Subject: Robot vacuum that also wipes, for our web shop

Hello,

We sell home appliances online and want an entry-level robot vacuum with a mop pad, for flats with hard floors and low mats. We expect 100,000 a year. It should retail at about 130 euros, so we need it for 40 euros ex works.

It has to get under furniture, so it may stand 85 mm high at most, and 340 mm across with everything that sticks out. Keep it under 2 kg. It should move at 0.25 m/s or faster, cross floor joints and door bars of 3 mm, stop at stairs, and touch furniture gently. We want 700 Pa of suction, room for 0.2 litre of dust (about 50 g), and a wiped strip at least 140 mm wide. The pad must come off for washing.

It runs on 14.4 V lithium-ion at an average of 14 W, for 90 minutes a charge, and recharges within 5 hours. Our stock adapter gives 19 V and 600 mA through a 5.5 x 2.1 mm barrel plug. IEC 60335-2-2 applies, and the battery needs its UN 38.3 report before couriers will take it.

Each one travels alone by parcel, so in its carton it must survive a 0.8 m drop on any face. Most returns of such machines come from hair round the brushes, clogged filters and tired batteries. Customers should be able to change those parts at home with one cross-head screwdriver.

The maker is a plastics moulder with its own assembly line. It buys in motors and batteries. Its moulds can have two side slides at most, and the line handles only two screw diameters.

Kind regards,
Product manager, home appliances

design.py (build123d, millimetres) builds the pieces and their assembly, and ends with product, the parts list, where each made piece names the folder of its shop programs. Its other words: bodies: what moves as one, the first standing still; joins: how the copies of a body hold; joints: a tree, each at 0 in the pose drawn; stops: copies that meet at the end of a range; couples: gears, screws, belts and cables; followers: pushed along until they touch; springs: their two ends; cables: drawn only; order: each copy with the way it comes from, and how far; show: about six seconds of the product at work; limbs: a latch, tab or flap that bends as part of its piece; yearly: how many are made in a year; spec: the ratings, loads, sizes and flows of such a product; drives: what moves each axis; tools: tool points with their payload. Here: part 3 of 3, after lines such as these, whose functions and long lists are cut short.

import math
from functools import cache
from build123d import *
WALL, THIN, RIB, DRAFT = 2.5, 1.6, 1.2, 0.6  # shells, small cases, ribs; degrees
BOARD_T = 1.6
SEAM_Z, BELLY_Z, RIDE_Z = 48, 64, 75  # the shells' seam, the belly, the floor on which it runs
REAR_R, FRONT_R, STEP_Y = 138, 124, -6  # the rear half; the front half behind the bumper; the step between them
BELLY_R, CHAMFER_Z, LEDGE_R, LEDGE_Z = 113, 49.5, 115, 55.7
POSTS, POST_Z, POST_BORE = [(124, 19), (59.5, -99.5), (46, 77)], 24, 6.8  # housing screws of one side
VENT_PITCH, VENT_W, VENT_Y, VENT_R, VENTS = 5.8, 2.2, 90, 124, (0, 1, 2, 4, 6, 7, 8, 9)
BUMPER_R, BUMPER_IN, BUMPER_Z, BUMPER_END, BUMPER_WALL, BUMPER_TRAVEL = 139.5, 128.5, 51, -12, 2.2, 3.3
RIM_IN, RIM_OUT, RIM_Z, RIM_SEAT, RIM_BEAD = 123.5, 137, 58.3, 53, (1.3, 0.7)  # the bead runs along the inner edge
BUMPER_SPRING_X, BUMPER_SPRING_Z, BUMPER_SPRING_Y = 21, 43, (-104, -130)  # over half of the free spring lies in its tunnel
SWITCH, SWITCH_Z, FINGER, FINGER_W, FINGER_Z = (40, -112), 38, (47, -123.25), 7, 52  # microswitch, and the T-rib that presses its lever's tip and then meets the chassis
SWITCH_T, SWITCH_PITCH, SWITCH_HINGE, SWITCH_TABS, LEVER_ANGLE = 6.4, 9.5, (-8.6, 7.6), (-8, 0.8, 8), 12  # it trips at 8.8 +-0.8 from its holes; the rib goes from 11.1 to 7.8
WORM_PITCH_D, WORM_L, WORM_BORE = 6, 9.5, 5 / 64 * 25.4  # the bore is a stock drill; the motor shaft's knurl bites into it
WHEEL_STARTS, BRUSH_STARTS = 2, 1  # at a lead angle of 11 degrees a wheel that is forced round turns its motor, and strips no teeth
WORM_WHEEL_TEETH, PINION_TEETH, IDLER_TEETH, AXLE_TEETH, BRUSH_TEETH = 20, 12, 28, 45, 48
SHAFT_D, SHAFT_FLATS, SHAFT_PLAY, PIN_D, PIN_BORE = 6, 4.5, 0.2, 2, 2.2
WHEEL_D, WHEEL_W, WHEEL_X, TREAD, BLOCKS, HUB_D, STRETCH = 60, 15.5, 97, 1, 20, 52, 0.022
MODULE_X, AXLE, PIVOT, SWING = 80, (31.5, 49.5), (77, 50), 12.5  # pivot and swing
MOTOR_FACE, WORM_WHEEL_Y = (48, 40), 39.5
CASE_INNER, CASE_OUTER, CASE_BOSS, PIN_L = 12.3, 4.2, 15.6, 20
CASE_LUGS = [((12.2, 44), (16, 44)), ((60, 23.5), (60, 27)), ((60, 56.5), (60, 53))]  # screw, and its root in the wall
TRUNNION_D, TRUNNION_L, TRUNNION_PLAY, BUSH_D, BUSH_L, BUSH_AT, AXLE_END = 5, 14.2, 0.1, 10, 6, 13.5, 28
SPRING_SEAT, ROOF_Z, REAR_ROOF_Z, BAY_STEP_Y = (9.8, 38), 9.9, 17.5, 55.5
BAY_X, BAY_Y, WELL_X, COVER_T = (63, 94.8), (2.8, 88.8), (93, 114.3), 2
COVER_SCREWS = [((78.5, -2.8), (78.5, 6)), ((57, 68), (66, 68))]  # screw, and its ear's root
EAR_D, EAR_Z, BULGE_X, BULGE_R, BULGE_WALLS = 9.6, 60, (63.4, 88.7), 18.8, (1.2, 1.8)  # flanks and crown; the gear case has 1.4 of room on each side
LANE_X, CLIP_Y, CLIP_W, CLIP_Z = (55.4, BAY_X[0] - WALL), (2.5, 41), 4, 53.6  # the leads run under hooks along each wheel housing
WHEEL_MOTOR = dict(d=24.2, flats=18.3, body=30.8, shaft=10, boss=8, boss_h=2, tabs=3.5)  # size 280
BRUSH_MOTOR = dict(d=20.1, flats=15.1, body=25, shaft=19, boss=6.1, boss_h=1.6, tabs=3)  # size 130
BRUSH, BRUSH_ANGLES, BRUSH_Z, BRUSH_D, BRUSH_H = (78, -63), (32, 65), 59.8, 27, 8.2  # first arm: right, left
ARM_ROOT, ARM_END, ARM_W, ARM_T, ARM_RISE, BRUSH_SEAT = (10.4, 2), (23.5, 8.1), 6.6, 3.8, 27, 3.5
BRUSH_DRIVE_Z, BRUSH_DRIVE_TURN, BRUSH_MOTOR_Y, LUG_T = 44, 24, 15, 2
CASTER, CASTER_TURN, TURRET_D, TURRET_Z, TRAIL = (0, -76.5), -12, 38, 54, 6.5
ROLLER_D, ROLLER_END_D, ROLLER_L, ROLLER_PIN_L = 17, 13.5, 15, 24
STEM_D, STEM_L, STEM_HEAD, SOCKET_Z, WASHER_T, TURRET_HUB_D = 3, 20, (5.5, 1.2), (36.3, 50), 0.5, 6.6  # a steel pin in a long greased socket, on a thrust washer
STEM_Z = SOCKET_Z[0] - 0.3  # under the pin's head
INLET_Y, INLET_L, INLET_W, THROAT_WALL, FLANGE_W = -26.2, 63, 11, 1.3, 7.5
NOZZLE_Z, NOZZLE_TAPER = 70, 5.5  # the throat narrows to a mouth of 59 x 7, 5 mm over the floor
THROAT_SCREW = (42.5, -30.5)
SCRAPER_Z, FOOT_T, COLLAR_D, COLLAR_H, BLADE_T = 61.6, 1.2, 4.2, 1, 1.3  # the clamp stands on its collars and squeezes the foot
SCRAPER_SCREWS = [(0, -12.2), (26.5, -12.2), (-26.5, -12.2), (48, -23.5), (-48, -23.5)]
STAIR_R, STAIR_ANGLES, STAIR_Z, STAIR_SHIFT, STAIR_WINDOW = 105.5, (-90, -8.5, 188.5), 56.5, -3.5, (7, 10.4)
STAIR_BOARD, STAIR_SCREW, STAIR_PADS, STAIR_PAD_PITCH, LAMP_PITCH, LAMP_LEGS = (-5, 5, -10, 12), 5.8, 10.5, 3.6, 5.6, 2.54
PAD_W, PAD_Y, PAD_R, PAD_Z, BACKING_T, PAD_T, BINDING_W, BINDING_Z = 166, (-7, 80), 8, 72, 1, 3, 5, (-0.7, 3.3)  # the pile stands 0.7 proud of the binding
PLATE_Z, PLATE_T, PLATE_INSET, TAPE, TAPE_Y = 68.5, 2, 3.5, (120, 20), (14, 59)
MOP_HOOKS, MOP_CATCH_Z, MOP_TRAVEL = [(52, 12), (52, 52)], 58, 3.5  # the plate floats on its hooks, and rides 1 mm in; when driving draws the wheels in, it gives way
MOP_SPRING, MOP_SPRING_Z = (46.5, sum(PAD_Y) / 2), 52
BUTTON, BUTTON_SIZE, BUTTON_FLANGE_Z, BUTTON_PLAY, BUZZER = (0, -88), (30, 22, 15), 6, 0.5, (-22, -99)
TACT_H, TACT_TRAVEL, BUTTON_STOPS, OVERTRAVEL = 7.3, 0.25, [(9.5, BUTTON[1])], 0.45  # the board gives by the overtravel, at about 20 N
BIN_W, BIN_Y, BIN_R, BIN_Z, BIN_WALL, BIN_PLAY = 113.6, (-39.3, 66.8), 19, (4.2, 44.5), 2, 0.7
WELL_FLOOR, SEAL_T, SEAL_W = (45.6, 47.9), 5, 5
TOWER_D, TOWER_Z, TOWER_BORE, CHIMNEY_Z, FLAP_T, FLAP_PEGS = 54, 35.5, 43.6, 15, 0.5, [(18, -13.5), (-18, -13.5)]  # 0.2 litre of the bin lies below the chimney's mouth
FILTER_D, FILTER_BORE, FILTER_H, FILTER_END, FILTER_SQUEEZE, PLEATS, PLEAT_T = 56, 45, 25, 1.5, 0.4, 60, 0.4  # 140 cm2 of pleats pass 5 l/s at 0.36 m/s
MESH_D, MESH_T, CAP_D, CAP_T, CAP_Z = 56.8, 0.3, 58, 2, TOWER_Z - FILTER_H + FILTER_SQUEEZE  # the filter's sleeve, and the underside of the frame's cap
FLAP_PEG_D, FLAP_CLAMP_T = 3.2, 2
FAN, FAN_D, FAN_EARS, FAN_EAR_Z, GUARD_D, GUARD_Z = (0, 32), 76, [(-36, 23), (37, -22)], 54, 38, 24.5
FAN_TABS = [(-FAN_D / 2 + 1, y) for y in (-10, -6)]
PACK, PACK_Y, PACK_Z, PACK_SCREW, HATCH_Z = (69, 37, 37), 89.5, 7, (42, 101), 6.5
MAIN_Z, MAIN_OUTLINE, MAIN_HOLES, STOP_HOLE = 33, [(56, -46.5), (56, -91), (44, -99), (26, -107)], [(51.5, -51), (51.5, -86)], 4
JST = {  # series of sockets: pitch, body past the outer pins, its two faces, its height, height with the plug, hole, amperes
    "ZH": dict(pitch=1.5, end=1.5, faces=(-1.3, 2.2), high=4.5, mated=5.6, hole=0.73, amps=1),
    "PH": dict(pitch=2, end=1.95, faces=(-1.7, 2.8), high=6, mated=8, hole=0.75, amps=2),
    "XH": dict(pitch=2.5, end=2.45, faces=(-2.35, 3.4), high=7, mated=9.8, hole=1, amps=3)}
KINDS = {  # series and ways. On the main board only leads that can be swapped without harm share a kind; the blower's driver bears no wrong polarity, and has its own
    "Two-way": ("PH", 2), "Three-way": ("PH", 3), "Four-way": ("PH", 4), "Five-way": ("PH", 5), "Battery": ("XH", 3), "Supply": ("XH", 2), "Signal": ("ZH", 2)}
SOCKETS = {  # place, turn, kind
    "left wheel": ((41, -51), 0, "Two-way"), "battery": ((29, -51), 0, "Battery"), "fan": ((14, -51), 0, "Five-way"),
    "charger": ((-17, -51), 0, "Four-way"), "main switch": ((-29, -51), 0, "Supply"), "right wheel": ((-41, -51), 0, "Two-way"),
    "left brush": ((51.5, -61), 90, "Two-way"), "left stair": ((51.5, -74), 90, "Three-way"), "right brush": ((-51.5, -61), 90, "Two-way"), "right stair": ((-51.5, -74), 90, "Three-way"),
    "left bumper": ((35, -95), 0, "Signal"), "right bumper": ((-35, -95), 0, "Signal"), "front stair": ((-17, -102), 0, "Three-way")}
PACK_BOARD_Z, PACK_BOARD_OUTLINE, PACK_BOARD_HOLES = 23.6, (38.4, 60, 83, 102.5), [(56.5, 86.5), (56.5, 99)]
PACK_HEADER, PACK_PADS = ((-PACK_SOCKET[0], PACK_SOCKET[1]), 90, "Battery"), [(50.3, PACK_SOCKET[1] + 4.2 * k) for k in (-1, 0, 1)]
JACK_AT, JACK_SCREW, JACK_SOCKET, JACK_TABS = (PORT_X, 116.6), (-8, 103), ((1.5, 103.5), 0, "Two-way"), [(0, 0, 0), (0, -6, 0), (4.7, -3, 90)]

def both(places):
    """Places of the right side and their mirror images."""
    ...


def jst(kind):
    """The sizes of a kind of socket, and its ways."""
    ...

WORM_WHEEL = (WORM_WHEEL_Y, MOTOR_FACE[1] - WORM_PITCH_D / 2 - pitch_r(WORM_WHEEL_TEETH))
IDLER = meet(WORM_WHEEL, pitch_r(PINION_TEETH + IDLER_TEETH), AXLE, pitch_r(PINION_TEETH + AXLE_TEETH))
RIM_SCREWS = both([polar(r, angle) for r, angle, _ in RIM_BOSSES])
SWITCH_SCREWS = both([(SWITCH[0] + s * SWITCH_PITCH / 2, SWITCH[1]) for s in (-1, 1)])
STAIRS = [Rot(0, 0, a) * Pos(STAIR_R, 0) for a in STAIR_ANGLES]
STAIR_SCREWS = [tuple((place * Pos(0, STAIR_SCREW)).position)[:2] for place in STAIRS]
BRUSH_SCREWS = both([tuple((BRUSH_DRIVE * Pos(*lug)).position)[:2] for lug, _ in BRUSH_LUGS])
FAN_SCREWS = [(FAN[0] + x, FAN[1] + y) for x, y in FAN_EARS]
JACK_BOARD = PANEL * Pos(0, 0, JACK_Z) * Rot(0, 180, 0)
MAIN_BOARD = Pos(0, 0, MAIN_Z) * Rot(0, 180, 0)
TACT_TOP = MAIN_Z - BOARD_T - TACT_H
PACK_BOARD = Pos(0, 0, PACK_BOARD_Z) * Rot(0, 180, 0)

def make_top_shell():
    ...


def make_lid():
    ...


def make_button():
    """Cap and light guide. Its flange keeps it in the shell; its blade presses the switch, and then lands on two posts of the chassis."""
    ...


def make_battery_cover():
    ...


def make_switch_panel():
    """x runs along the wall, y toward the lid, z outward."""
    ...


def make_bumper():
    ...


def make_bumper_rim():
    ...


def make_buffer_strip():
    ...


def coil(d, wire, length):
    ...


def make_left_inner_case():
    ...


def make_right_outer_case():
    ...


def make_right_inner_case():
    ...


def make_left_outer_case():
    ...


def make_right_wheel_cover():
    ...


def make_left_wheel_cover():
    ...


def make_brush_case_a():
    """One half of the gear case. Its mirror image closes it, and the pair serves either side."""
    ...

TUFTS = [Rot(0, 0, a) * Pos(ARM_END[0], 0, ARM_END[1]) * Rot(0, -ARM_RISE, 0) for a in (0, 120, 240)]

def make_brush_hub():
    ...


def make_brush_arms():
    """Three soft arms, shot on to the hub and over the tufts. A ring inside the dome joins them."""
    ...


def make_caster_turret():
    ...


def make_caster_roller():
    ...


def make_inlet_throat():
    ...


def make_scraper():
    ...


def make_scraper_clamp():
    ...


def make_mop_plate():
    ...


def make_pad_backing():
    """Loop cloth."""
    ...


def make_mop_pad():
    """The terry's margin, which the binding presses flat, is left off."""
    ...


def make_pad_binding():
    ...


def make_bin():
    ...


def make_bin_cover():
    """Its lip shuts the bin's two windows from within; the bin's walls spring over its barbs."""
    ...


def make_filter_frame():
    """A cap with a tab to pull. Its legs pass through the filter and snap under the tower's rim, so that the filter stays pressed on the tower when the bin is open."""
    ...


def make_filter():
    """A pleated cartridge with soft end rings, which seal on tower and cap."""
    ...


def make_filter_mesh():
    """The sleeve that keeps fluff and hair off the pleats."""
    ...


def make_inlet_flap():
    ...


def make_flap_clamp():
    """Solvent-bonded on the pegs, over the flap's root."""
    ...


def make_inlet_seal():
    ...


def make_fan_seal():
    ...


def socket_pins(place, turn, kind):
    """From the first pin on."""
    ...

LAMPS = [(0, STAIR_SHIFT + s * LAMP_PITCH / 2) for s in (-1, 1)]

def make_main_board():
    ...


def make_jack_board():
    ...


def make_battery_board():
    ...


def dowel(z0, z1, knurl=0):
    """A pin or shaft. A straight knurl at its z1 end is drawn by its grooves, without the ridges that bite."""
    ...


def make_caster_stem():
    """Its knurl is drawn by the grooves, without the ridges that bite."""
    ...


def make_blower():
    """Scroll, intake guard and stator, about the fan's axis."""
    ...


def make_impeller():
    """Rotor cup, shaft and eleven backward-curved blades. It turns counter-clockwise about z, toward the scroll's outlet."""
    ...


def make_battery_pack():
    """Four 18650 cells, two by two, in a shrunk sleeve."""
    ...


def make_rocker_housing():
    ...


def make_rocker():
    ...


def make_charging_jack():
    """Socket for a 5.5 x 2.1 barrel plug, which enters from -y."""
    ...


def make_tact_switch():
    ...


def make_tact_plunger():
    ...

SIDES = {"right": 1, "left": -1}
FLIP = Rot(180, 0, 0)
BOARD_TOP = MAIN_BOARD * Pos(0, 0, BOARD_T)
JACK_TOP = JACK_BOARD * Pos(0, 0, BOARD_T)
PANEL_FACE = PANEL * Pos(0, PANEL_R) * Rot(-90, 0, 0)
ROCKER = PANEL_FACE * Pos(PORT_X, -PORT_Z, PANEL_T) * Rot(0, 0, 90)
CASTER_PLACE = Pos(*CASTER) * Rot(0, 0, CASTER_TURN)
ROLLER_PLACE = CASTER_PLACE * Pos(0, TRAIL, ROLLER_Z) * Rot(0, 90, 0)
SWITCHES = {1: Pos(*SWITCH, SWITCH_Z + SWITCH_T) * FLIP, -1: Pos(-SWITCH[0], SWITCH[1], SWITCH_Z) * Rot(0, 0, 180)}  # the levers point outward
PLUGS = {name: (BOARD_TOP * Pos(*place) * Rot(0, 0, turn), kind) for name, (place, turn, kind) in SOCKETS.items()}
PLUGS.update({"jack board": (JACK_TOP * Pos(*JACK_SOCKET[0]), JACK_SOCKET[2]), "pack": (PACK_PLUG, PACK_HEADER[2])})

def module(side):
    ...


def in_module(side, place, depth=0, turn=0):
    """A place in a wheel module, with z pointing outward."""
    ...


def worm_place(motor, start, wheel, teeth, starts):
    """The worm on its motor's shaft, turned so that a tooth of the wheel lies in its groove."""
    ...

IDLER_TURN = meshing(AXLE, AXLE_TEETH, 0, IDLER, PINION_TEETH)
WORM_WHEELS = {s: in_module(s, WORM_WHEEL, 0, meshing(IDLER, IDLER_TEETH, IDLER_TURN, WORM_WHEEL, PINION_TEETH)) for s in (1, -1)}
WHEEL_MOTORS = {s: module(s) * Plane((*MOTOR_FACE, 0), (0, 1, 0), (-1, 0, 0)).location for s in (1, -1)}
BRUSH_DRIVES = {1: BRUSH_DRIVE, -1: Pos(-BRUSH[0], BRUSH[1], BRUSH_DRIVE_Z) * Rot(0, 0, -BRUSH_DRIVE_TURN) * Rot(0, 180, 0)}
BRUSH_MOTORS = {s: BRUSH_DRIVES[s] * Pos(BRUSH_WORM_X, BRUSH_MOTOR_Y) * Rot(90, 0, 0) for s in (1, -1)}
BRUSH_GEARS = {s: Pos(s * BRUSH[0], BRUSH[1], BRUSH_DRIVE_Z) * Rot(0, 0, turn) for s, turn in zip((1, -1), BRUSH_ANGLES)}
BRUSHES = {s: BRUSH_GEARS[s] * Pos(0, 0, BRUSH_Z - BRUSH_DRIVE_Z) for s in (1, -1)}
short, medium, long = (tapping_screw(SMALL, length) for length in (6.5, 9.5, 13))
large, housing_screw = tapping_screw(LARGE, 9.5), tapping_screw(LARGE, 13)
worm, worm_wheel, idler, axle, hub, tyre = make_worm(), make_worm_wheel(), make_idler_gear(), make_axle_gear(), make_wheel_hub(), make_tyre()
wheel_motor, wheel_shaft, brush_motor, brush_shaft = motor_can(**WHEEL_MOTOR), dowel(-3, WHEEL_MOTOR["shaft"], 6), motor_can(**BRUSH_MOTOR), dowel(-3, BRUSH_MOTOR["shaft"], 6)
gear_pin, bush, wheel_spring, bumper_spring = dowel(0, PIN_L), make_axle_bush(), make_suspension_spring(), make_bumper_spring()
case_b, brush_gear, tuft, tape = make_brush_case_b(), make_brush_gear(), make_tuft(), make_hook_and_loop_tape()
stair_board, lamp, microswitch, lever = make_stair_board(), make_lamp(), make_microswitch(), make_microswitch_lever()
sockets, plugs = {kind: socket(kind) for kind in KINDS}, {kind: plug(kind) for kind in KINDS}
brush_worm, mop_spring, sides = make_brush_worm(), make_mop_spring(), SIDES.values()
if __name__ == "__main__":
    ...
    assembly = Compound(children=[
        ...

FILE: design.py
        Pos() * make_top_shell(),  # Top shell-1
        Pos() * make_lid(),  # Lid-1
        *[Pos(*p, POST_Z + 2) * housing_screw for p in both(POSTS)],  # Housing screw
        Pos() * make_bumper(),  # Bumper-1
        Pos() * make_bumper_rim(),  # Bumper rim-1
        Pos() * make_buffer_strip(),  # Buffer strip-1
        *[Pos(*p, RIM_SEAT + THIN) * medium for p in RIM_SCREWS],  # Rim screw
        *[Pos(s * BUMPER_SPRING_X, BUMPER_SPRING_Y[0], BUMPER_SPRING_Z) * Rot(90, 0, 0) * bumper_spring for s in sides],  # Bumper spring
        *[SWITCHES[s] * microswitch for s in sides],  # Bumper switch
        *[SWITCHES[s] * lever for s in sides],  # Bumper switch lever
        *[Pos(*p, SWITCH_Z) * FLIP * long for p in SWITCH_SCREWS],  # Switch screw
        module(1) * make_right_inner_case(),  # Right inner case-1
        module(1) * make_right_outer_case(),  # Right outer case-1
        module(-1) * make_left_inner_case(),  # Left inner case-1
        module(-1) * make_left_outer_case(),  # Left outer case-1
        *[in_module(s, p, LUG_T) * medium for s in sides for p, _ in CASE_LUGS],  # Case screw
        *[in_module(s, p, 1 - CASE_BOSS) * gear_pin for s in sides for p in (IDLER, WORM_WHEEL)],  # Gear pin
        *[in_module(s, AXLE, BUSH_AT) * bush for s in sides],  # Axle bush
        *[WHEEL_MOTORS[s] * wheel_motor for s in sides],  # Wheel motor
        *[WHEEL_MOTORS[s] * wheel_shaft for s in sides],  # Wheel motor shaft
        *[worm_place(WHEEL_MOTORS[s], WHEEL_MOTOR["boss_h"] + 0.5, WORM_WHEELS[s], WORM_WHEEL_TEETH, WHEEL_STARTS) * worm for s in sides],  # Worm
        *[WORM_WHEELS[s] * worm_wheel for s in sides],  # Worm wheel
        *[in_module(s, IDLER, 0, IDLER_TURN) * idler for s in sides],  # Idler gear
        *[in_module(s, AXLE) * axle for s in sides],  # Axle gear
        *[in_module(s, AXLE, WHEEL_X - MODULE_X) * hub for s in sides],  # Wheel hub
        *[in_module(s, AXLE, WHEEL_X - MODULE_X) * tyre for s in sides],  # Tyre
        *[in_module(s, AXLE, AXLE_END + THIN) * medium for s in sides],  # Wheel screw
        *[Pos(s * MODULE_X, SPRING_SEAT[0], ROOF_Z) * wheel_spring for s in sides],  # Suspension spring
        Pos() * make_right_wheel_cover(),  # Right wheel cover-1
        Pos() * make_left_wheel_cover(),  # Left wheel cover-1
        *[Pos(*p, EAR_Z + 1.8) * large for p in both([screw for screw, _ in COVER_SCREWS])],  # Cover screw
        *[BRUSH_DRIVES[s] * make_brush_case_a() for s in sides],  # Brush case A
        *[BRUSH_DRIVES[s] * case_b for s in sides],  # Brush case B
        *[Pos(*p, BRUSH_DRIVE_Z - LUG_T) * FLIP * medium for p in BRUSH_SCREWS],  # Brush case screw
        *[BRUSH_MOTORS[s] * brush_motor for s in sides],  # Brush motor
        *[BRUSH_MOTORS[s] * brush_shaft for s in sides],  # Brush motor shaft
        *[worm_place(BRUSH_MOTORS[s], BRUSH_MOTOR_Y - WORM_L / 2, BRUSH_GEARS[s], BRUSH_TEETH, BRUSH_STARTS) * brush_worm for s in sides],  # Brush worm
        *[BRUSH_GEARS[s] * brush_gear for s in sides],  # Brush gear
        *[BRUSHES[s] * make_brush_hub() for s in sides],  # Brush hub
        *[BRUSHES[s] * make_brush_arms() for s in sides],  # Brush arms
        *[BRUSHES[s] * place * tuft for s in sides for place in TUFTS],  # Tuft
        *[BRUSHES[s] * Pos(0, 0, BRUSH_SEAT + 1.5) * short for s in sides],  # Brush screw
        CASTER_PLACE * make_caster_turret(),  # Caster turret-1
        ROLLER_PLACE * make_caster_roller(),  # Caster roller-1
        ROLLER_PLACE * Pos(0, 0, -ROLLER_PIN_L / 2) * dowel(0, ROLLER_PIN_L, 3),  # Roller pin-1
        Pos(*CASTER, SOCKET_Z[1]) * coil(7, 1.9, WASHER_T),  # Caster washer-1
        Pos(*CASTER, STEM_Z) * make_caster_stem(),  # Caster stem-1
        Pos() * make_inlet_throat(),  # Inlet throat-1
        *[Pos(*p, WELL_FLOOR[1]) * FLIP * medium for p in both([THROAT_SCREW])],  # Throat screw
        Pos() * make_scraper(),  # Scraper-1
        Pos(0, 0, SCRAPER_Z + COLLAR_H) * make_scraper_clamp(),  # Scraper clamp-1
        *[Pos(*p, SCRAPER_Z + COLLAR_H + THIN) * medium for p in SCRAPER_SCREWS],  # Scraper screw

        Pos() * make_mop_plate(),  # Mop plate-1
        *[Pos(*p, MOP_SPRING_Z) * mop_spring for p in both([MOP_SPRING])],  # Mop spring
        *[Pos(0, y, PLATE_Z + PLATE_T) * tape for y in TAPE_Y],  # Hook and loop tape
        Pos(0, 0, PAD_Z) * make_pad_backing(),  # Pad backing-1
        Pos(0, 0, PAD_Z + BACKING_T) * make_mop_pad(),  # Mop pad-1
        Pos(0, 0, PAD_Z) * make_pad_binding(),  # Pad binding-1
        Pos(*FAN) * make_blower(),  # Blower-1
        Pos(*FAN) * make_impeller(),  # Impeller-1
        *[Pos(*p, FAN_EAR_Z - 2) * FLIP * large for p in FAN_SCREWS],  # Blower screw
        Pos(*FAN, SEAM_Z - SEAL_T) * make_fan_seal(),  # Fan seal-1
        Pos(0, 0, WELL_FLOOR[1] - SEAL_T) * make_inlet_seal(),  # Inlet seal-1
        Pos() * make_bin(),  # Bin-1
        Pos() * make_bin_cover(),  # Bin cover-1
        Pos(0, 0, CHIMNEY_Z - FLAP_T) * make_inlet_flap(),  # Inlet flap-1
        Pos(0, 0, CHIMNEY_Z - FLAP_T - FLAP_CLAMP_T) * make_flap_clamp(),  # Flap clamp-1
        Pos(*FAN, CAP_Z - FILTER_SQUEEZE / 2) * make_filter(),  # Filter-1
        Pos(*FAN, CAP_Z) * make_filter_mesh(),  # Filter mesh-1
        Pos(*FAN) * make_filter_frame(),  # Filter frame-1
        Pos(0, 0, PACK_Z) * make_battery_pack(),  # Battery pack-1
        Pos(0, 0, HATCH_Z - COVER_T) * make_battery_cover(),  # Battery cover-1
        *[Pos(*p, HATCH_Z - COVER_T) * FLIP * medium for p in both([PACK_SCREW])],  # Battery screw
        MAIN_BOARD * make_main_board(),  # Main board-1
        JACK_BOARD * make_jack_board(),  # Jack board-1
        PACK_BOARD * make_battery_board(),  # Battery board-1
        *[Pos(*p, MAIN_Z - BOARD_T) * FLIP * medium for p in both(MAIN_HOLES)],  # Board screw
        JACK_TOP * Pos(*JACK_SCREW) * medium,  # Board screw-5
        PACK_BOARD * Pos(*PACK_BOARD_HOLES[0], BOARD_T) * medium,  # Board screw-6
        PACK_BOARD * Pos(*PACK_BOARD_HOLES[1], BOARD_T) * medium,  # Board screw-7
        *[place * sockets[kind] for place, kind in PLUGS.values() if kind == "Two-way"],  # Two-way socket
        *[place * plugs[kind] for place, kind in PLUGS.values() if kind == "Two-way"],  # Two-way plug
        *[place * sockets[kind] for place, kind in PLUGS.values() if kind == "Three-way"],  # Three-way socket
        *[place * plugs[kind] for place, kind in PLUGS.values() if kind == "Three-way"],  # Three-way plug
        *[place * sockets[kind] for place, kind in PLUGS.values() if kind == "Four-way"],  # Four-way socket
        *[place * plugs[kind] for place, kind in PLUGS.values() if kind == "Four-way"],  # Four-way plug
        *[place * sockets[kind] for place, kind in PLUGS.values() if kind == "Five-way"],  # Five-way socket
        *[place * plugs[kind] for place, kind in PLUGS.values() if kind == "Five-way"],  # Five-way plug
        *[place * sockets[kind] for place, kind in PLUGS.values() if kind == "Battery"],  # Battery socket
        *[place * plugs[kind] for place, kind in PLUGS.values() if kind == "Battery"],  # Battery plug
        *[place * sockets[kind] for place, kind in PLUGS.values() if kind == "Supply"],  # Supply socket
        *[place * plugs[kind] for place, kind in PLUGS.values() if kind == "Supply"],  # Supply plug
        *[place * sockets[kind] for place, kind in PLUGS.values() if kind == "Signal"],  # Signal socket
        *[place * plugs[kind] for place, kind in PLUGS.values() if kind == "Signal"],  # Signal plug
        BOARD_TOP * Pos(*BUTTON) * make_tact_switch(),  # Start switch-1
        BOARD_TOP * Pos(*BUTTON) * make_tact_plunger(),  # Start switch plunger-1
        Pos(*BUTTON) * make_button(),  # Button-1
        JACK_TOP * Pos(*JACK_AT) * Rot(0, 0, 180) * make_charging_jack(),  # Charging jack-1
        PANEL_FACE * make_switch_panel(),  # Switch panel-1
        ROCKER * make_rocker_housing(),  # Main switch-1
        ROCKER * make_rocker(),  # Main switch rocker-1
        *[place * Pos(0, 0, STAIR_Z - BOARD_T) * stair_board for place in STAIRS],  # Stair board
        *[place * Pos(*LAMPS[0], STAIR_Z) * lamp for place in STAIRS],  # Infrared lamp
        *[place * Pos(*LAMPS[1], STAIR_Z) * lamp for place in STAIRS],  # Infrared receiver
        *[Pos(*p, STAIR_Z - BOARD_T) * FLIP * short for p in STAIR_SCREWS],  # Stair screw
    ])


# Product

def copies(name, *numbers):
    return [f"{name}-{n}" for n in numbers]


def point(place, *local):
    return [round(v, 2) for v in (place * Pos(*local)).position]


def way(place, *local):
    return [round(v, 4) for v in (place * Pos(*local)).position - place.position]


def plug_pair(name):
    """The copies of a socket and its plug."""
    kind = PLUGS[name][1]
    number = [n for n, (_, k) in PLUGS.items() if k == kind].index(name) + 1
    return [f"{kind} {part}-{number}" for part in ("socket", "plug")]


def put(names, source=None, travel=40):
    return {"put": [names] if isinstance(names, str) else names, **({"from": list(source), "travel": travel} if source else {})}


def made(name, material, finish, **more):
    return {name: {"folder": name.lower().replace(" ", "_"), "material": material, "finish": finish, **more}}


def bought(name, sold_as, material, finish, grams):
    return {name: {"bought": sold_as, "material": material, "finish": finish, "grams": grams}}


def screws(size, finish, *names):
    return {f"{name} screw": {"bought": f"TAPPING {size}", "finish": finish} for name in names}


UP, DOWN = (0, 0, 1), (0, 0, -1)
BLACK, GLOSS, WHITE, BLUE = "#1a1a1c plastic", "#0d0d0f plastic", "#eeeeea plastic", "#1d7fb0 plastic"
WHEEL_RATIO = WORM_WHEEL_TEETH / WHEEL_STARTS * IDLER_TEETH * AXLE_TEETH / PINION_TEETH**2
WHEEL_MOTOR_NAME, BRUSH_MOTOR_NAME = "small brushed DC motor 280, 12 V, 9500 rpm, knurled shaft", "small brushed DC motor 130, 12 V, 8000 rpm, long knurled shaft"
BLOWER_NAME, SWITCH_NAME = "brushless fan motor with driver, impeller, scroll and intake guard, 14.4 V 7 W, 12000 rpm", "snap-action lever switch 19.8 x 10.2 x 6.4, 5 A, solder tabs"
ROCKER_NAME, TACT_NAME = "rectangular rocker switch 15 x 10.5, cut-out 13.5 x 8.5, 1-pole, 3 A", "tactile switch 6 x 6 x 7.3, through-hole, square head, 1.6 N"

pieces = {}
for entry in [
    *(made(n, "ABS", GLOSS) for n in ("Top shell", "Lid", "Bumper")),
    *(made(n, "ABS", BLACK) for n in ("Chassis", "Bumper rim", "Battery cover", "Switch panel", "Right wheel cover", "Left wheel cover", "Wheel hub", "Scraper clamp", "Mop plate", "Flap clamp")),
    *(made(n, "PA6", BLACK) for n in ("Right inner case", "Right outer case", "Left inner case", "Left outer case", "Brush case A", "Brush case B")),
    *(made(n, "acetal (POM)", WHITE) for n in ("Worm wheel", "Axle gear", "Brush gear")), made("Idler gear", "PA6", WHITE), *(made(n, "brass C360", "brass") for n in ("Worm", "Brush worm")),
    made("Buffer strip", "TPE", BLUE), made("Scraper", "TPE", "#2b3338 plastic"), made("Tyre", "rubber NR", "black rubber"), made("Button", "PC", BLUE),
    made("Brush hub", "PP", "#242426 plastic"), made("Brush arms", "TPE", "#2a2a2c rubber"), made("Caster turret", "acetal (POM)", "#242426 plastic"), made("Caster roller", "PA6", "#242426 plastic"),
    made("Inlet throat", "ABS", "#59636a plastic"), made("Filter frame", "PP", "grey plastic"), made("Inlet flap", "silicone", "grey rubber", flexible=True),
    made("Bin", "ABS", "clear"), made("Bin cover", "ABS", "clear"),  # the clear grade, MABS
    bought("Filter", "pleated filter cartridge E10, 56 x 45 x 25, nonwoven with soft end rings", "felt", "white felt", 5),
    bought("Filter mesh", "pre-filter sleeve of woven nylon mesh 0.3 mm, 57 x 25", "fabric", "grey fabric", 0.4),
    made("Inlet seal", "foam", "black foam"), made("Fan seal", "foam", "black foam"),  # self-adhesive polyurethane foam, ISO 3386 hardness 4 kPa at most: both push the lid with 7 N, and its hooks hold 16
    made("Mop pad", "fabric", "#5b94b6 fabric"), made("Pad backing", "fabric", "white fabric"), *(made(f"{n} spring", "spring steel", "steel") for n in ("Bumper", "Suspension")),
    made("Mop spring", "stainless steel 304", "stainless steel"),
    *(made(n, "FR4", "green") for n in ("Main board", "Jack board", "Battery board", "Stair board")),
    bought("Pad binding", "polyester binding tape 15 mm", "fabric", "#3a84bd fabric", 2), bought("Hook and loop tape", "hook and loop tape 20 mm, self-adhesive hook side", "fabric", "black fabric", 1.5),
    bought("Tuft", "bundle of nylon bristles 0.2 x 47", "PA6", WHITE, 0.3),
    bought("Wheel motor", WHEEL_MOTOR_NAME, "steel", "zinc steel", 41.5), bought("Wheel motor shaft", WHEEL_MOTOR_NAME, "steel", "steel", 0.3),
    bought("Brush motor", BRUSH_MOTOR_NAME, "steel", "zinc steel", 16.6), bought("Brush motor shaft", BRUSH_MOTOR_NAME, "steel", "steel", 0.5),
    bought("Blower", BLOWER_NAME, "PBT", BLACK, 58), bought("Impeller", BLOWER_NAME, "PBT", "dark grey plastic", 22),
    bought("Battery pack", "lithium-ion battery pack 14.4 V 2.0 Ah, four 18650 cells, with protection board, thermistor and lead", "PVC", "#2f6fc4 plastic", 180),
    bought("Axle bush", "sintered bronze bush 6 x 10 x 6", "sintered bronze SINT-A50, oil-soaked", "bronze", 2),
    {"Caster washer": {"bought": "ISO7089 M3", "finish": "zinc steel"}}, bought("Caster stem", f"headed steel pin {STEM_D} x {STEM_L}, knurled at its tip", "steel", "zinc steel", 1.3),
    bought("Roller pin", f"steel pin {PIN_D} x {ROLLER_PIN_L}, knurled at one end", "steel", "steel", 0.6),
    bought("Bumper switch", SWITCH_NAME, "pbt", "black plastic", 1.6), bought("Bumper switch lever", SWITCH_NAME, "stainless steel 301", "stainless steel", 0.15),
    bought("Main switch", ROCKER_NAME, "pa66", "black plastic", 1.4), bought("Main switch rocker", ROCKER_NAME, "pa66", "black plastic", 0.5),
    bought("Start switch", TACT_NAME, "pa6", "black plastic", 0.25), bought("Start switch plunger", TACT_NAME, "pom", "grey plastic", 0.06),
    bought("Charging jack", "DC barrel socket 5.5 x 2.1, for boards, 24 V 2.5 A", "pbt", "black plastic", 1.65),
    *(bought(f"{kind} {part}", f"JST {series} connector, {ways}-way header and keyed plug, {JST[series]['amps']} A", "pa66", WHITE, 0.1 * ways) for kind, (series, ways) in KINDS.items() for part in ("socket", "plug")),
    bought("Infrared lamp", "infrared LED 3 mm, 940 nm, 20 mA", "epoxy", "clear", 0.1), bought("Infrared receiver", "infrared phototransistor 3 mm, 940 nm, with daylight filter", "epoxy", "#1c2440 plastic", 0.1),
    {"Gear pin": {"bought": f"ISO2338 {PIN_D}x{PIN_L}"}},
    screws("2.2x6.5", "zinc steel", "Brush", "Stair"), screws("2.2x13", "zinc steel", "Switch"), screws("2.9x9.5", "zinc steel", "Cover", "Blower"),
    screws("2.2x9.5", "zinc steel", "Rim", "Case", "Wheel", "Brush case", "Scraper", "Throat", "Battery", "Board"), screws("2.9x13", "zinc steel", "Housing"),
]:
    pieces.update(entry)

bodies = {
    "frame": ["Chassis-1"], "bumper": ["Bumper-1", "Bumper rim-1", "Buffer strip-1", *copies("Rim screw", 1, 2, 3, 4)], "fan": ["Impeller-1"],
    "caster": ["Caster turret-1", "Roller pin-1", "Caster stem-1"], "roller": ["Caster roller-1"],
    "mop": ["Mop plate-1", *copies("Mop spring", 1, 2), *copies("Hook and loop tape", 1, 2), "Pad backing-1", "Mop pad-1", "Pad binding-1"],
    "button": ["Button-1"], "plunger": ["Start switch plunger-1"], "rocker": ["Main switch rocker-1"]}
joints = [
    {"name": "bumper", "type": "slide", "on": "frame", "moves": "bumper", "at": [0, -FRONT_R, LEDGE_Z], "axis": [0, 1, 0], "range": [0, BUMPER_TRAVEL]},  # a hit on one side also yaws it by a degree, and trips that side's switch alone
    {"name": "fan", "type": "hinge", "on": "frame", "moves": "fan", "at": [*FAN, FAN_EAR_Z], "axis": UP},
    {"name": "caster", "type": "hinge", "on": "frame", "moves": "caster", "at": [*CASTER, sum(SOCKET_Z) / 2], "axis": UP},
    {"name": "mop", "type": "slide", "on": "frame", "moves": "mop", "at": [0, MOP_SPRING[1], BELLY_Z], "axis": DOWN, "range": [0, MOP_TRAVEL]},
    {"name": "roller", "type": "hinge", "on": "caster", "moves": "roller", "at": point(ROLLER_PLACE, 0, 0, 0), "axis": way(ROLLER_PLACE, *DOWN)},
    {"name": "button", "type": "slide", "on": "frame", "moves": "button", "at": [*BUTTON, BUTTON_FLANGE_Z / 2], "axis": UP, "range": [0, BUTTON_PLAY + TACT_TRAVEL]},  # pressed harder, it bends the board and lands on its posts
    {"name": "start switch", "type": "slide", "on": "frame", "moves": "plunger", "at": [*BUTTON, TACT_TOP], "axis": UP, "range": [0, TACT_TRAVEL]},
    {"name": "main switch", "type": "hinge", "on": "frame", "moves": "rocker", "at": point(ROCKER, 0, 0, 0.75), "axis": way(ROCKER, 0, 1, 0), "range": [0, 22]}]
joins = [  # lid, mop plate, bin cover and filter frame catch by ramps, which a hand's pull undoes
    ["Lid-1", "Top shell-1", "snap"], ["Mop plate-1", "Chassis-1", "snap"], ["Main switch-1", "Switch panel-1", "snap"], ["Buffer strip-1", "Bumper-1", "snap"],
    ["Roller pin-1", "Caster turret-1", "press"], ["Caster stem-1", "Caster turret-1", "press"], ["Bin cover-1", "Bin-1", "snap"], ["Filter frame-1", "Bin-1", "snap"],
    *([spring, "Mop plate-1", "press"] for spring in copies("Mop spring", 1, 2)), ["Pad binding-1", "Pad backing-1", "sew"], ["Mop pad-1", "Pad backing-1", "sew"],
    ["Inlet flap-1", "Bin-1", "press"], ["Flap clamp-1", "Bin-1", "glue"], ["Fan seal-1", "Blower-1", "glue"], ["Inlet seal-1", "Inlet throat-1", "glue"], ["Pad binding-1", "Mop pad-1", "sew"],
    *([tape, other, how] for tape in copies("Hook and loop tape", 1, 2) for other, how in (("Mop plate-1", "glue"), ("Pad backing-1", "sew"))),
    *([plug_pair(name)[0], "Main board-1", "solder"] for name in SOCKETS), ["Start switch-1", "Main board-1", "solder"],
    [plug_pair("jack board")[0], "Jack board-1", "solder"], ["Charging jack-1", "Jack board-1", "solder"], [plug_pair("pack")[0], "Battery board-1", "solder"],
    *([f"Infrared {part}-{n}", f"Stair board-{n}", "solder"] for n in (1, 2, 3) for part in ("lamp", "receiver"))]
drives = [{"joint": "fan", "by": ["Blower-1", "Impeller-1"], "rated": 0.004, "peak": 0.008, "speed": 72000}]
stops = [{"joint": "bumper", "at": 0, "between": ["Bumper rim-1", "Chassis-1"]}, {"joint": "bumper", "at": BUMPER_TRAVEL, "between": ["Bumper-1", "Chassis-1"]},
         {"joint": "button", "at": 0, "between": ["Button-1", "Top shell-1"]}, *({"joint": "mop", "at": at, "between": ["Mop plate-1", "Chassis-1"]} for at in (0, MOP_TRAVEL))]
followers = [{"joint": "start switch", "between": ["Start switch plunger-1", "Button-1"], "toward": -1}]
couples, springs, side_steps = [], [], []

for n, (side, s) in enumerate(SIDES.items(), 1):
    inner, outer, cover = (f"{side.title()} {part}-1" for part in ("inner case", "outer case", "wheel cover"))
    pins, case_screws, tufts = copies("Gear pin", 2 * n - 1, 2 * n), copies("Case screw", 3 * n - 2, 3 * n - 1, 3 * n), copies("Tuft", 3 * n - 2, 3 * n - 1, 3 * n)
    arm, out, back = f"{side} suspension", (s, 0, 0), (-s, 0, 0)
    bodies.update({
        arm: [inner, outer, *pins, *case_screws, f"Axle bush-{n}", f"Wheel motor-{n}"],
        f"{side} wheel": [f"Axle gear-{n}", f"Wheel hub-{n}", f"Tyre-{n}", f"Wheel screw-{n}"], f"{side} idler": [f"Idler gear-{n}"],
        f"{side} worm wheel": [f"Worm wheel-{n}"], f"{side} wheel rotor": [f"Wheel motor shaft-{n}", f"Worm-{n}"],
        f"{side} brush": [f"Brush gear-{n}", f"Brush hub-{n}", f"Brush arms-{n}", *tufts, f"Brush screw-{n}"], f"{side} brush rotor": [f"Brush motor shaft-{n}", f"Brush worm-{n}"],
        f"{side} lever": [f"Bumper switch lever-{n}"]})
    joints += [
        {"name": arm, "type": "hinge", "on": "frame", "moves": arm, "at": [s * MODULE_X, *PIVOT], "axis": [1, 0, 0], "range": [0, SWING]},
        *({"name": f"{side} {name}", "type": "hinge", "on": arm, "moves": f"{side} {name}", "at": [s * MODULE_X, *place], "axis": [-1, 0, 0]}  # a wheel's positive turn drives ahead
          for name, place in (("wheel", AXLE), ("idler", IDLER), ("worm wheel", WORM_WHEEL))),
        {"name": f"{side} wheel rotor", "type": "hinge", "on": arm, "moves": f"{side} wheel rotor", "at": [s * MODULE_X, *MOTOR_FACE], "axis": [0, 1, 0]},
        {"name": f"{side} brush", "type": "hinge", "on": "frame", "moves": f"{side} brush", "at": [s * BRUSH[0], BRUSH[1], BRUSH_DRIVE_Z], "axis": [0, 0, -s]},
        {"name": f"{side} brush rotor", "type": "hinge", "on": "frame", "moves": f"{side} brush rotor", "at": point(BRUSH_MOTORS[s], 0, 0, 0), "axis": way(BRUSH_MOTORS[s], *UP)},
        {"name": f"{side} lever", "type": "hinge", "on": "frame", "moves": f"{side} lever", "at": point(SWITCHES[s], *SWITCH_HINGE, SWITCH_T / 2), "axis": way(SWITCHES[s], *DOWN), "range": [0, LEVER_ANGLE]}]
    couples += [
        {"follows": f"{side} idler", "drive": f"{side} wheel", "ratio": -AXLE_TEETH / PINION_TEETH, "between": [f"Idler gear-{n}", f"Axle gear-{n}"]},
        {"follows": f"{side} worm wheel", "drive": f"{side} idler", "ratio": -IDLER_TEETH / PINION_TEETH, "between": [f"Worm wheel-{n}", f"Idler gear-{n}"]},
        {"follows": f"{side} wheel rotor", "drive": f"{side} worm wheel", "ratio": -WORM_WHEEL_TEETH / WHEEL_STARTS, "starts": WHEEL_STARTS, "between": [f"Worm-{n}", f"Worm wheel-{n}"]},
        {"follows": f"{side} brush rotor", "drive": f"{side} brush", "ratio": -BRUSH_TEETH / BRUSH_STARTS, "between": [f"Brush worm-{n}", f"Brush gear-{n}"]}]
    # Wheel motor 2.2 mN m, 6.3 at its bridge's limit; brush motor 0.8, 3.6 at standstill. Packed with PTFE grease, the gears pass 55 and 45 per cent.
    # Flats carry the torque to wheel and brush, whose screws are locked by the threads that they form in acetal
    drives += [
        {"joint": f"{side} wheel", "by": [f"Wheel motor-{n}", f"Wheel motor shaft-{n}"], "rated": round(0.0022 * WHEEL_RATIO * 0.55, 3), "peak": round(0.0063 * WHEEL_RATIO * 0.55, 2), "speed": 570},
        {"joint": f"{side} brush", "by": [f"Brush motor-{n}", f"Brush motor shaft-{n}"], "rated": round(0.0008 * BRUSH_TEETH * 0.45, 3), "peak": round(0.0036 * BRUSH_TEETH * 0.45, 3), "speed": 840}]
    stops += [{"joint": arm, "at": 0, "between": [outer, cover]}, {"joint": arm, "at": SWING, "between": [outer, "Chassis-1"]}]
    followers.append({"joint": f"{side} lever", "between": [f"Bumper switch lever-{n}", "Bumper-1"], "toward": -1})
    springs += [
        {"copy": f"Mop spring-{n}", "from": ["frame", [s * MOP_SPRING[0], MOP_SPRING[1], MOP_SPRING_Z]], "to": ["mop", [s * MOP_SPRING[0], MOP_SPRING[1], PLATE_Z]]},
        {"copy": f"Suspension spring-{n}", "from": ["frame", [s * MODULE_X, SPRING_SEAT[0], ROOF_Z]], "to": [arm, [s * MODULE_X, *SPRING_SEAT]]},
        {"copy": f"Bumper spring-{n}", "from": ["frame", [s * BUMPER_SPRING_X, BUMPER_SPRING_Y[0], BUMPER_SPRING_Z]], "to": ["bumper", [s * BUMPER_SPRING_X, BUMPER_SPRING_Y[1], BUMPER_SPRING_Z]]}]
    joins += [*([pin, inner, "press"] for pin in pins), [f"Axle bush-{n}", outer, "press"], [f"Tyre-{n}", f"Wheel hub-{n}", "snap"],
              [f"Worm-{n}", f"Wheel motor shaft-{n}", "press"], [f"Brush worm-{n}", f"Brush motor shaft-{n}", "press"], *([f"Brush arms-{n}", core, "overmould"] for core in (f"Brush hub-{n}", *tufts))]
    near, far = (f"Brush case {half}-{n}" for half in "AB"[::s])
    # Each gear case takes 0.5 g of grease before it is shut. A wheel motor's plug is dropped through the housing's roof ahead of the module
    side_steps += [
        {"group": f"{side} wheel motor", "steps": [put([f"Wheel motor-{n}", f"Wheel motor shaft-{n}"]), put(f"Worm-{n}", (0, -1, 0), 15), put(f"Worm wheel-{n}", DOWN, 15)]},  # one gripper keeps the wheel in mesh
        {"group": f"{side} outer half", "steps": [put(outer), put(f"Axle bush-{n}", out, 12)]},
        {"group": f"{side} tyred wheel", "steps": [put(f"Wheel hub-{n}"), put(f"Tyre-{n}", out, 20)]},
        {"group": f"{side} module", "steps": [put(inner), put(pins, out), put(f"Axle gear-{n}", out), put(f"Idler gear-{n}", out), put(f"@{side} wheel motor", out),
                                             put(f"@{side} outer half", out), put(case_screws, out), put(f"@{side} tyred wheel", out), put(f"Wheel screw-{n}", out)]},
        put(f"Suspension spring-{n}", UP, 60), put(f"@{side} module", UP, 60), put(cover, UP), put(copies("Cover screw", 2 * n - 1, 2 * n), UP),
        {"group": f"{side} brush motor", "steps": [put([f"Brush motor-{n}", f"Brush motor shaft-{n}"]), put(f"Brush worm-{n}", way(BRUSH_MOTORS[s], *UP), 15)]},
        put(near, DOWN, 60), put(f"Brush gear-{n}", DOWN, 70), put(f"@{side} brush motor", DOWN, 60), put(far, DOWN, 60), put(copies("Brush case screw", 3 * n - 2, 3 * n - 1, 3 * n), DOWN, 60),
        put([f"Bumper switch-{n}", f"Bumper switch lever-{n}"], DOWN), put(copies("Switch screw", 2 * n - 1, 2 * n), DOWN)]

order = [
    put("Chassis-1"),
    {"group": "caster", "steps": [put("Caster turret-1"), put("Caster roller-1", UP), put("Roller pin-1", way(ROLLER_PLACE, *UP))]},
    put("Caster washer-1", UP), put("@caster", UP), put("Caster stem-1", DOWN),
    put("Scraper-1", UP), put("Scraper clamp-1", UP), put(copies("Scraper screw", *range(1, 6)), UP), put("Inlet throat-1", DOWN, 60), put(copies("Throat screw", 1, 2), DOWN, 60),
    *(step for n in (1, 2, 3) for step in ({"group": f"stair sensor {n}", "steps": [put(f"Stair board-{n}"), put([f"Infrared lamp-{n}", f"Infrared receiver-{n}"], UP, 10)]},
                                           put(f"@stair sensor {n}", DOWN, 60), put(f"Stair screw-{n}", DOWN, 60))),
    put(["Blower-1", "Impeller-1"], DOWN, 60), put(copies("Blower screw", 1, 2), DOWN, 60),
    *side_steps,
    {"group": "jack board", "steps": [put("Jack board-1"), put("Charging jack-1", DOWN, 15), put(plug_pair("jack board")[0], DOWN, 15)]},
    {"group": "switch panel", "steps": [put("Switch panel-1"), put(["Main switch-1", "Main switch rocker-1"], way(PANEL_FACE, *UP), 25), put("@jack board", way(PANEL_FACE, *DOWN), 10)]},
    put("@switch panel", DOWN, 50), put("Board screw-5", DOWN, 50),
    {"group": "battery board", "steps": [put("Battery board-1"), put(plug_pair("pack")[0], DOWN, 15)]}, put("@battery board", DOWN), put(copies("Board screw", 6, 7), DOWN),
    {"group": "main board", "steps": [put("Main board-1"), put([plug_pair(name)[0] for name in SOCKETS], DOWN, 15), put(["Start switch-1", "Start switch plunger-1"], DOWN, 15)]},
    put("@main board", DOWN), put(copies("Board screw", 1, 2, 3, 4), DOWN), put([plug_pair(name)[1] for name in PLUGS if name != "pack"], DOWN, 15),
    # All inside is now screwed or clipped to the chassis, and no lead goes to the top shell. That lies deck down, with the button in it, and stays so until the bumper is on
    {"group": "top", "steps": [put("Top shell-1"), put("Button-1", UP, 50)]},
    put("@top", DOWN, 60), put(copies("Housing screw", *range(1, 7)), UP, 60), put(copies("Bumper spring", 1, 2), (0, -1, 0)),
    {"group": "bumper", "steps": [put("Bumper-1"), put("Buffer strip-1", (0, -1, 0), 125)]},
    put("@bumper", (0, -1, 0), 135), put("Bumper rim-1", UP), put(copies("Rim screw", 1, 2, 3, 4), UP),
    put("Battery pack-1", DOWN, 60), put(plug_pair("pack")[1], DOWN), put("Battery cover-1", DOWN), put(copies("Battery screw", 1, 2), DOWN), put(["Fan seal-1", "Inlet seal-1"], DOWN, 60),
    {"group": "bin", "steps": [put("Bin-1"), put("Inlet flap-1", DOWN), put("Flap clamp-1", DOWN), put("Filter-1", DOWN), put("Filter mesh-1", DOWN), put("Filter frame-1", DOWN), put("Bin cover-1", DOWN)]},
    put("@bin", DOWN, 60), put("Lid-1", DOWN),
    {"group": "pad", "steps": [put("Pad backing-1"), put("Mop pad-1", UP), {"put": ["Pad binding-1"], "in_place": "wound"}]},  # the binding is folded round the edge as it is sewn
    {"group": "mop", "steps": [put("Mop plate-1"), put(copies("Mop spring", 1, 2), DOWN), put(copies("Hook and loop tape", 1, 2), UP), put("@pad", UP)]}, put("@mop", UP),
    *(step for n in (1, 2) for step in ({"group": f"brush {n}", "steps": [put(f"Brush hub-{n}"), {"put": [f"Brush arms-{n}"], "in_place": "poured"},
                                                                       *(put(f"Tuft-{3 * n - 2 + k}", way(BRUSHES[3 - 2 * n] * place, 1, 0, 0), 10) for k, place in enumerate(TUFTS))]},
                                        put(f"@brush {n}", UP), put(f"Brush screw-{n}", UP)))]

POWER_D, SIGNAL_D, LANE_Z = 1.2, 0.9, (57.6, 56.1, 54.6)  # 24 and 28 AWG; three leads lie one over the other in the clips


def pins_of(place, kind):
    """Where the wires leave a plug, from its first pin on."""
    return [("frame", point(place, x, y + 0.5, jst(kind)[0]["mated"]), way(place, *UP)) for x, y in socket_pins((0, 0), 0, kind)]


def lead(plug, trunk, tails, colours=("red", "black", "yellow"), d=POWER_D):
    """The wires from one plug, side by side along a trunk, each to its own terminal. A way without a tail stays empty."""
    pairs, wires = [pair for pair in zip(pins_of(*plug), tails) if pair[1]], []
    for k, (start, tail) in enumerate(pairs):
        shift = (k - (len(pairs) - 1) / 2) * (d + 0.2)
        wires.append({"d": d, "finish": f"{colours[k]} plastic", "through": [start, *(["frame", [x + shift, y + 0.6 * shift, z]] for x, y, z in trunk), *tail]})
    return wires


def lane(s, level, rear=True):
    """From over the main board's corner down to the belly, and back through the clips; at the rear it rises behind the bin's well."""
    x, z, y = s * (sum(LANE_X) / 2 - 0.1), LANE_Z[level], -43 + 1.8 * level
    ahead = [(s * 50, y - 3, 13 + 2 * level), (x, y, 22), (x, y, 34), (x, y + 1, z - 9), (x, y + 9, z - 1.5), (x, -16, z), (x, CLIP_Y[0], z)]
    return ahead + [(x, 22, z), (x, CLIP_Y[1], z), (x, 51, z - 0.3), (s * 54.5, 59, z - 1.5), (s * 51, 65.5, z - 4), (s * 52, 71, z - 11)] * rear


def into(place, kind):
    return [[(body, at, [-v for v in out])] for body, at, out in pins_of(place, kind)]


def stair_tails(place):
    return [[("frame", point(place, k * STAIR_PAD_PITCH, STAIR_PADS, STAIR_Z - BOARD_T), UP)] for k in (-1, 0, 1)]


# Rails: BAT 14.4 V, 1 A mean and 2.9 A with all motors blocked, from the pack through a fuse of 3 A on the battery board and XH plugs of 3 A; VM, the same behind the main switch, which cuts all drives;
# +5V 80 mA at most from the LP2950; LAMPS and SENSE, switched from it by the controller, so that asleep the robot draws 0.15 mA;
# CHG 19 V 0.6 A from the jack, which the MAX1873T steps down to the pack at 0.5 A and 16.8 V.
# Wheel motors: a DRV8870 each, limited to 0.67 A, by "left wheel" and "right wheel". Brush motors (0.5 A at standstill, behind resettable fuses of 0.2 A) and blower (0.5 A):
# an AO3400A each, by "left brush", "right brush" and "fan". The 12 V motors are pulsed down from VM.
# Stair sensors (pulsed lamps, 17 mA each) and bumper switches: inputs of the controller, by the leads of their names. No brakes, no encoders.
charger_tails, fan_tails = into(*PLUGS["jack board"]), [[("frame", [FAN[0] + x, FAN[1] + y, 56], (1, 0, 0))] for x, y in FAN_TABS]
cables = [
    *lead(PLUGS["battery"], [(-32, -51, 13), *lane(-1, 0), (-54, 77, 41), (-51.5, 83.5, 36)], [[("frame", point(PACK_BOARD, *pad, 0), DOWN)] for pad in PACK_PADS[::-1]], ("red", "white", "black")),
    *({"d": POWER_D, "finish": f"{colour} plastic", "through": [pin, ("frame", [-39, pin[1][1], PACK_Z + 1.5]), ("frame", [-PACK[0] / 2, pin[1][1], PACK_Z + 4], (1, 0, 0.6))]}
      for pin, colour in zip(pins_of(*PLUGS["pack"]), ("red", "white", "black"))),
    *lead(PLUGS["charger"], [(20, -52, 13), (34, -52, 10), *lane(1, 0), (54, 76, 37), (53, 84, 29), (48, 91, 27)], [charger_tails[0], None, None, charger_tails[1]]),
    *lead(PLUGS["main switch"], [(32, -51, 14), *lane(1, 1), (56, 75, 35), (60, 86, 24), (62, 97, 21)],
          [[("frame", point(ROCKER, 5, 0, -16), UP)], [("frame", point(ROCKER, 6, -3, -17.5)), ("frame", point(ROCKER, 0.4, -1, -16), UP)]], ("red", "red")),
    *lead(PLUGS["fan"], [(-20, -52, 13), (-34, -52, 9), *lane(-1, 1, rear=False), (-57, 15, 55.5), (-52, 23, 55)], [fan_tails[0], None, None, None, fan_tails[1]]),
    *lead(PLUGS["front stair"], [(17, -103, 17), (14, -109, 15), (11, -113, 22), (10.5, -112, 36)], stair_tails(STAIRS[0]), d=SIGNAL_D),
    *lead(PLUGS["right stair"], [(53, -74, 15), (68, -72, 15), (92, -54, 22), (104, -28, 28), (106, -11, 38)], stair_tails(STAIRS[1]), d=SIGNAL_D),
    *lead(PLUGS["left stair"], [(-53, -74, 15), (-68, -72, 15), (-92, -56, 22), (-102, -38, 30), (-103, -28, 42)], stair_tails(STAIRS[2]), d=SIGNAL_D)]
for side, s in SIDES.items():
    arm, tab_y, tab = f"{side} suspension", MOTOR_FACE[0] + WHEEL_MOTOR["body"] + WHEEL_MOTOR["tabs"], WHEEL_MOTOR["d"] / 3
    x = s * MODULE_X
    loop = [(s * 55, 73, 32), (s * 60, 75, 17), (s * 68, 78, 10), (x - s * 3, 81, 11), (x, 83, 17), (x + 1, 84, 23)]  # through the roof, with slack for the swing
    cables += lead(PLUGS[f"{side} wheel"], [(s * 43, -50, 17), *lane(s, 2), *loop], [[(arm, [x + 0.7, tab_y, MOTOR_FACE[1] - tab], (0, -0.3, 1))],
                                                                                  [(arm, [x + 5, tab_y + 0.6, MOTOR_FACE[1] - 6]), (arm, [x + 0.7, tab_y, MOTOR_FACE[1] + tab], (-0.3, 0, 1))]])
    # The brushes' minus is on pin 1. Red goes to the same tab of both motors, the one whose plus turns them clockwise as seen from the worm: so both brushes sweep toward the slot
    cables += lead(PLUGS[f"{side} brush"], [(s * 53, -61, 16), (s * 64, -53, 16), (s * 73, -32, 21), (s * 76, -18, 29)],
                   [[("frame", point(BRUSH_MOTORS[s], k * BRUSH_MOTOR["d"] / 3, 0, -BRUSH_MOTOR["body"] - BRUSH_MOTOR["tabs"]), UP)] for k in (-1, 1)], ("black", "red"))
    cables += lead(PLUGS[f"{side} bumper"], [(s * 35, -96, 19), (s * 36, -101, 17), (s * 37, -105, 23)],
                   [[("frame", at, UP)] for at in sorted(point(SWITCHES[s], x, -8.3, SWITCH_T / 2 + s * 1.6) for x in SWITCH_TABS[:2])], ("yellow", "black"), SIGNAL_D)


def running(left, right, brush, fan, **more):
    return {"left wheel": left, "right wheel": right, "left brush": brush, "right brush": brush, "fan": fan, **more}

product = {
    "name": "Robot vacuum with mop pad",
    "yearly": 100000,
    "pieces": pieces,
    "bodies": bodies,
    "joins": joins,
    "joints": joints,
    "stops": stops,
    "couples": couples,
    "followers": followers,
    "springs": springs,
    "limbs": [{"name": "flap", "of": "Inlet flap-1", "box": [[-INLET_L, -50, -1], [INLET_L, INLET_Y + INLET_W / 2 + 2, 1]],
               "at": [0, INLET_Y + INLET_W / 2 + 2, CHIMNEY_Z - FLAP_T], "axis": [1, 0, 0], "range": [0, 40]}],  # the bin's cover is close above
    "drives": drives,
    "tools": [{"on": "Bin-1", "at": [0, 0, BIN_Z[1] - 10], "payload_kg": 0.05}],
    "cables": cables,
    "order": order,
    "show": [
        {"move": {"button": BUTTON_PLAY + TACT_TRAVEL}, "seconds": 0.2},
        {"move": running(720, 720, 1340, 3600, button=0, flap=30, roller=2540), "seconds": 1.6, "steady": True},
        {"move": running(730, 730, 1600, 4300, bumper=BUMPER_TRAVEL), "seconds": 0.3, "steady": True},
        {"move": running(550, 550, 2100, 5600, bumper=0, caster=180), "seconds": 0.6, "steady": True},
        {"move": running(910, 190, 2940, 8000, caster=280, roller=3400), "seconds": 1, "steady": True},
        {"move": running(1270, 550, 3610, 9900, caster=360, roller=4670, mop=MOP_TRAVEL, **{"left suspension": SWING, "right suspension": SWING}), "seconds": 0.8, "steady": True},
        {"move": running(1800, 1080, 4870, 13320, roller=6480, mop=0, **{"left suspension": 0, "right suspension": 0}), "seconds": 1.5, "steady": True}],
    "spec": {
        "size": [280, 280, None], "grams": 1650, "volts": 14.4, "watts": 14, "run_hours": 1.5,
        "flows": [{"of": "air", "bar": 0.007, "in": [0, INLET_Y, NOZZLE_Z - 2], "out": [0, VENT_Y + 10, BELLY_Z - 3], "open": {"flap": 30}}]},
}
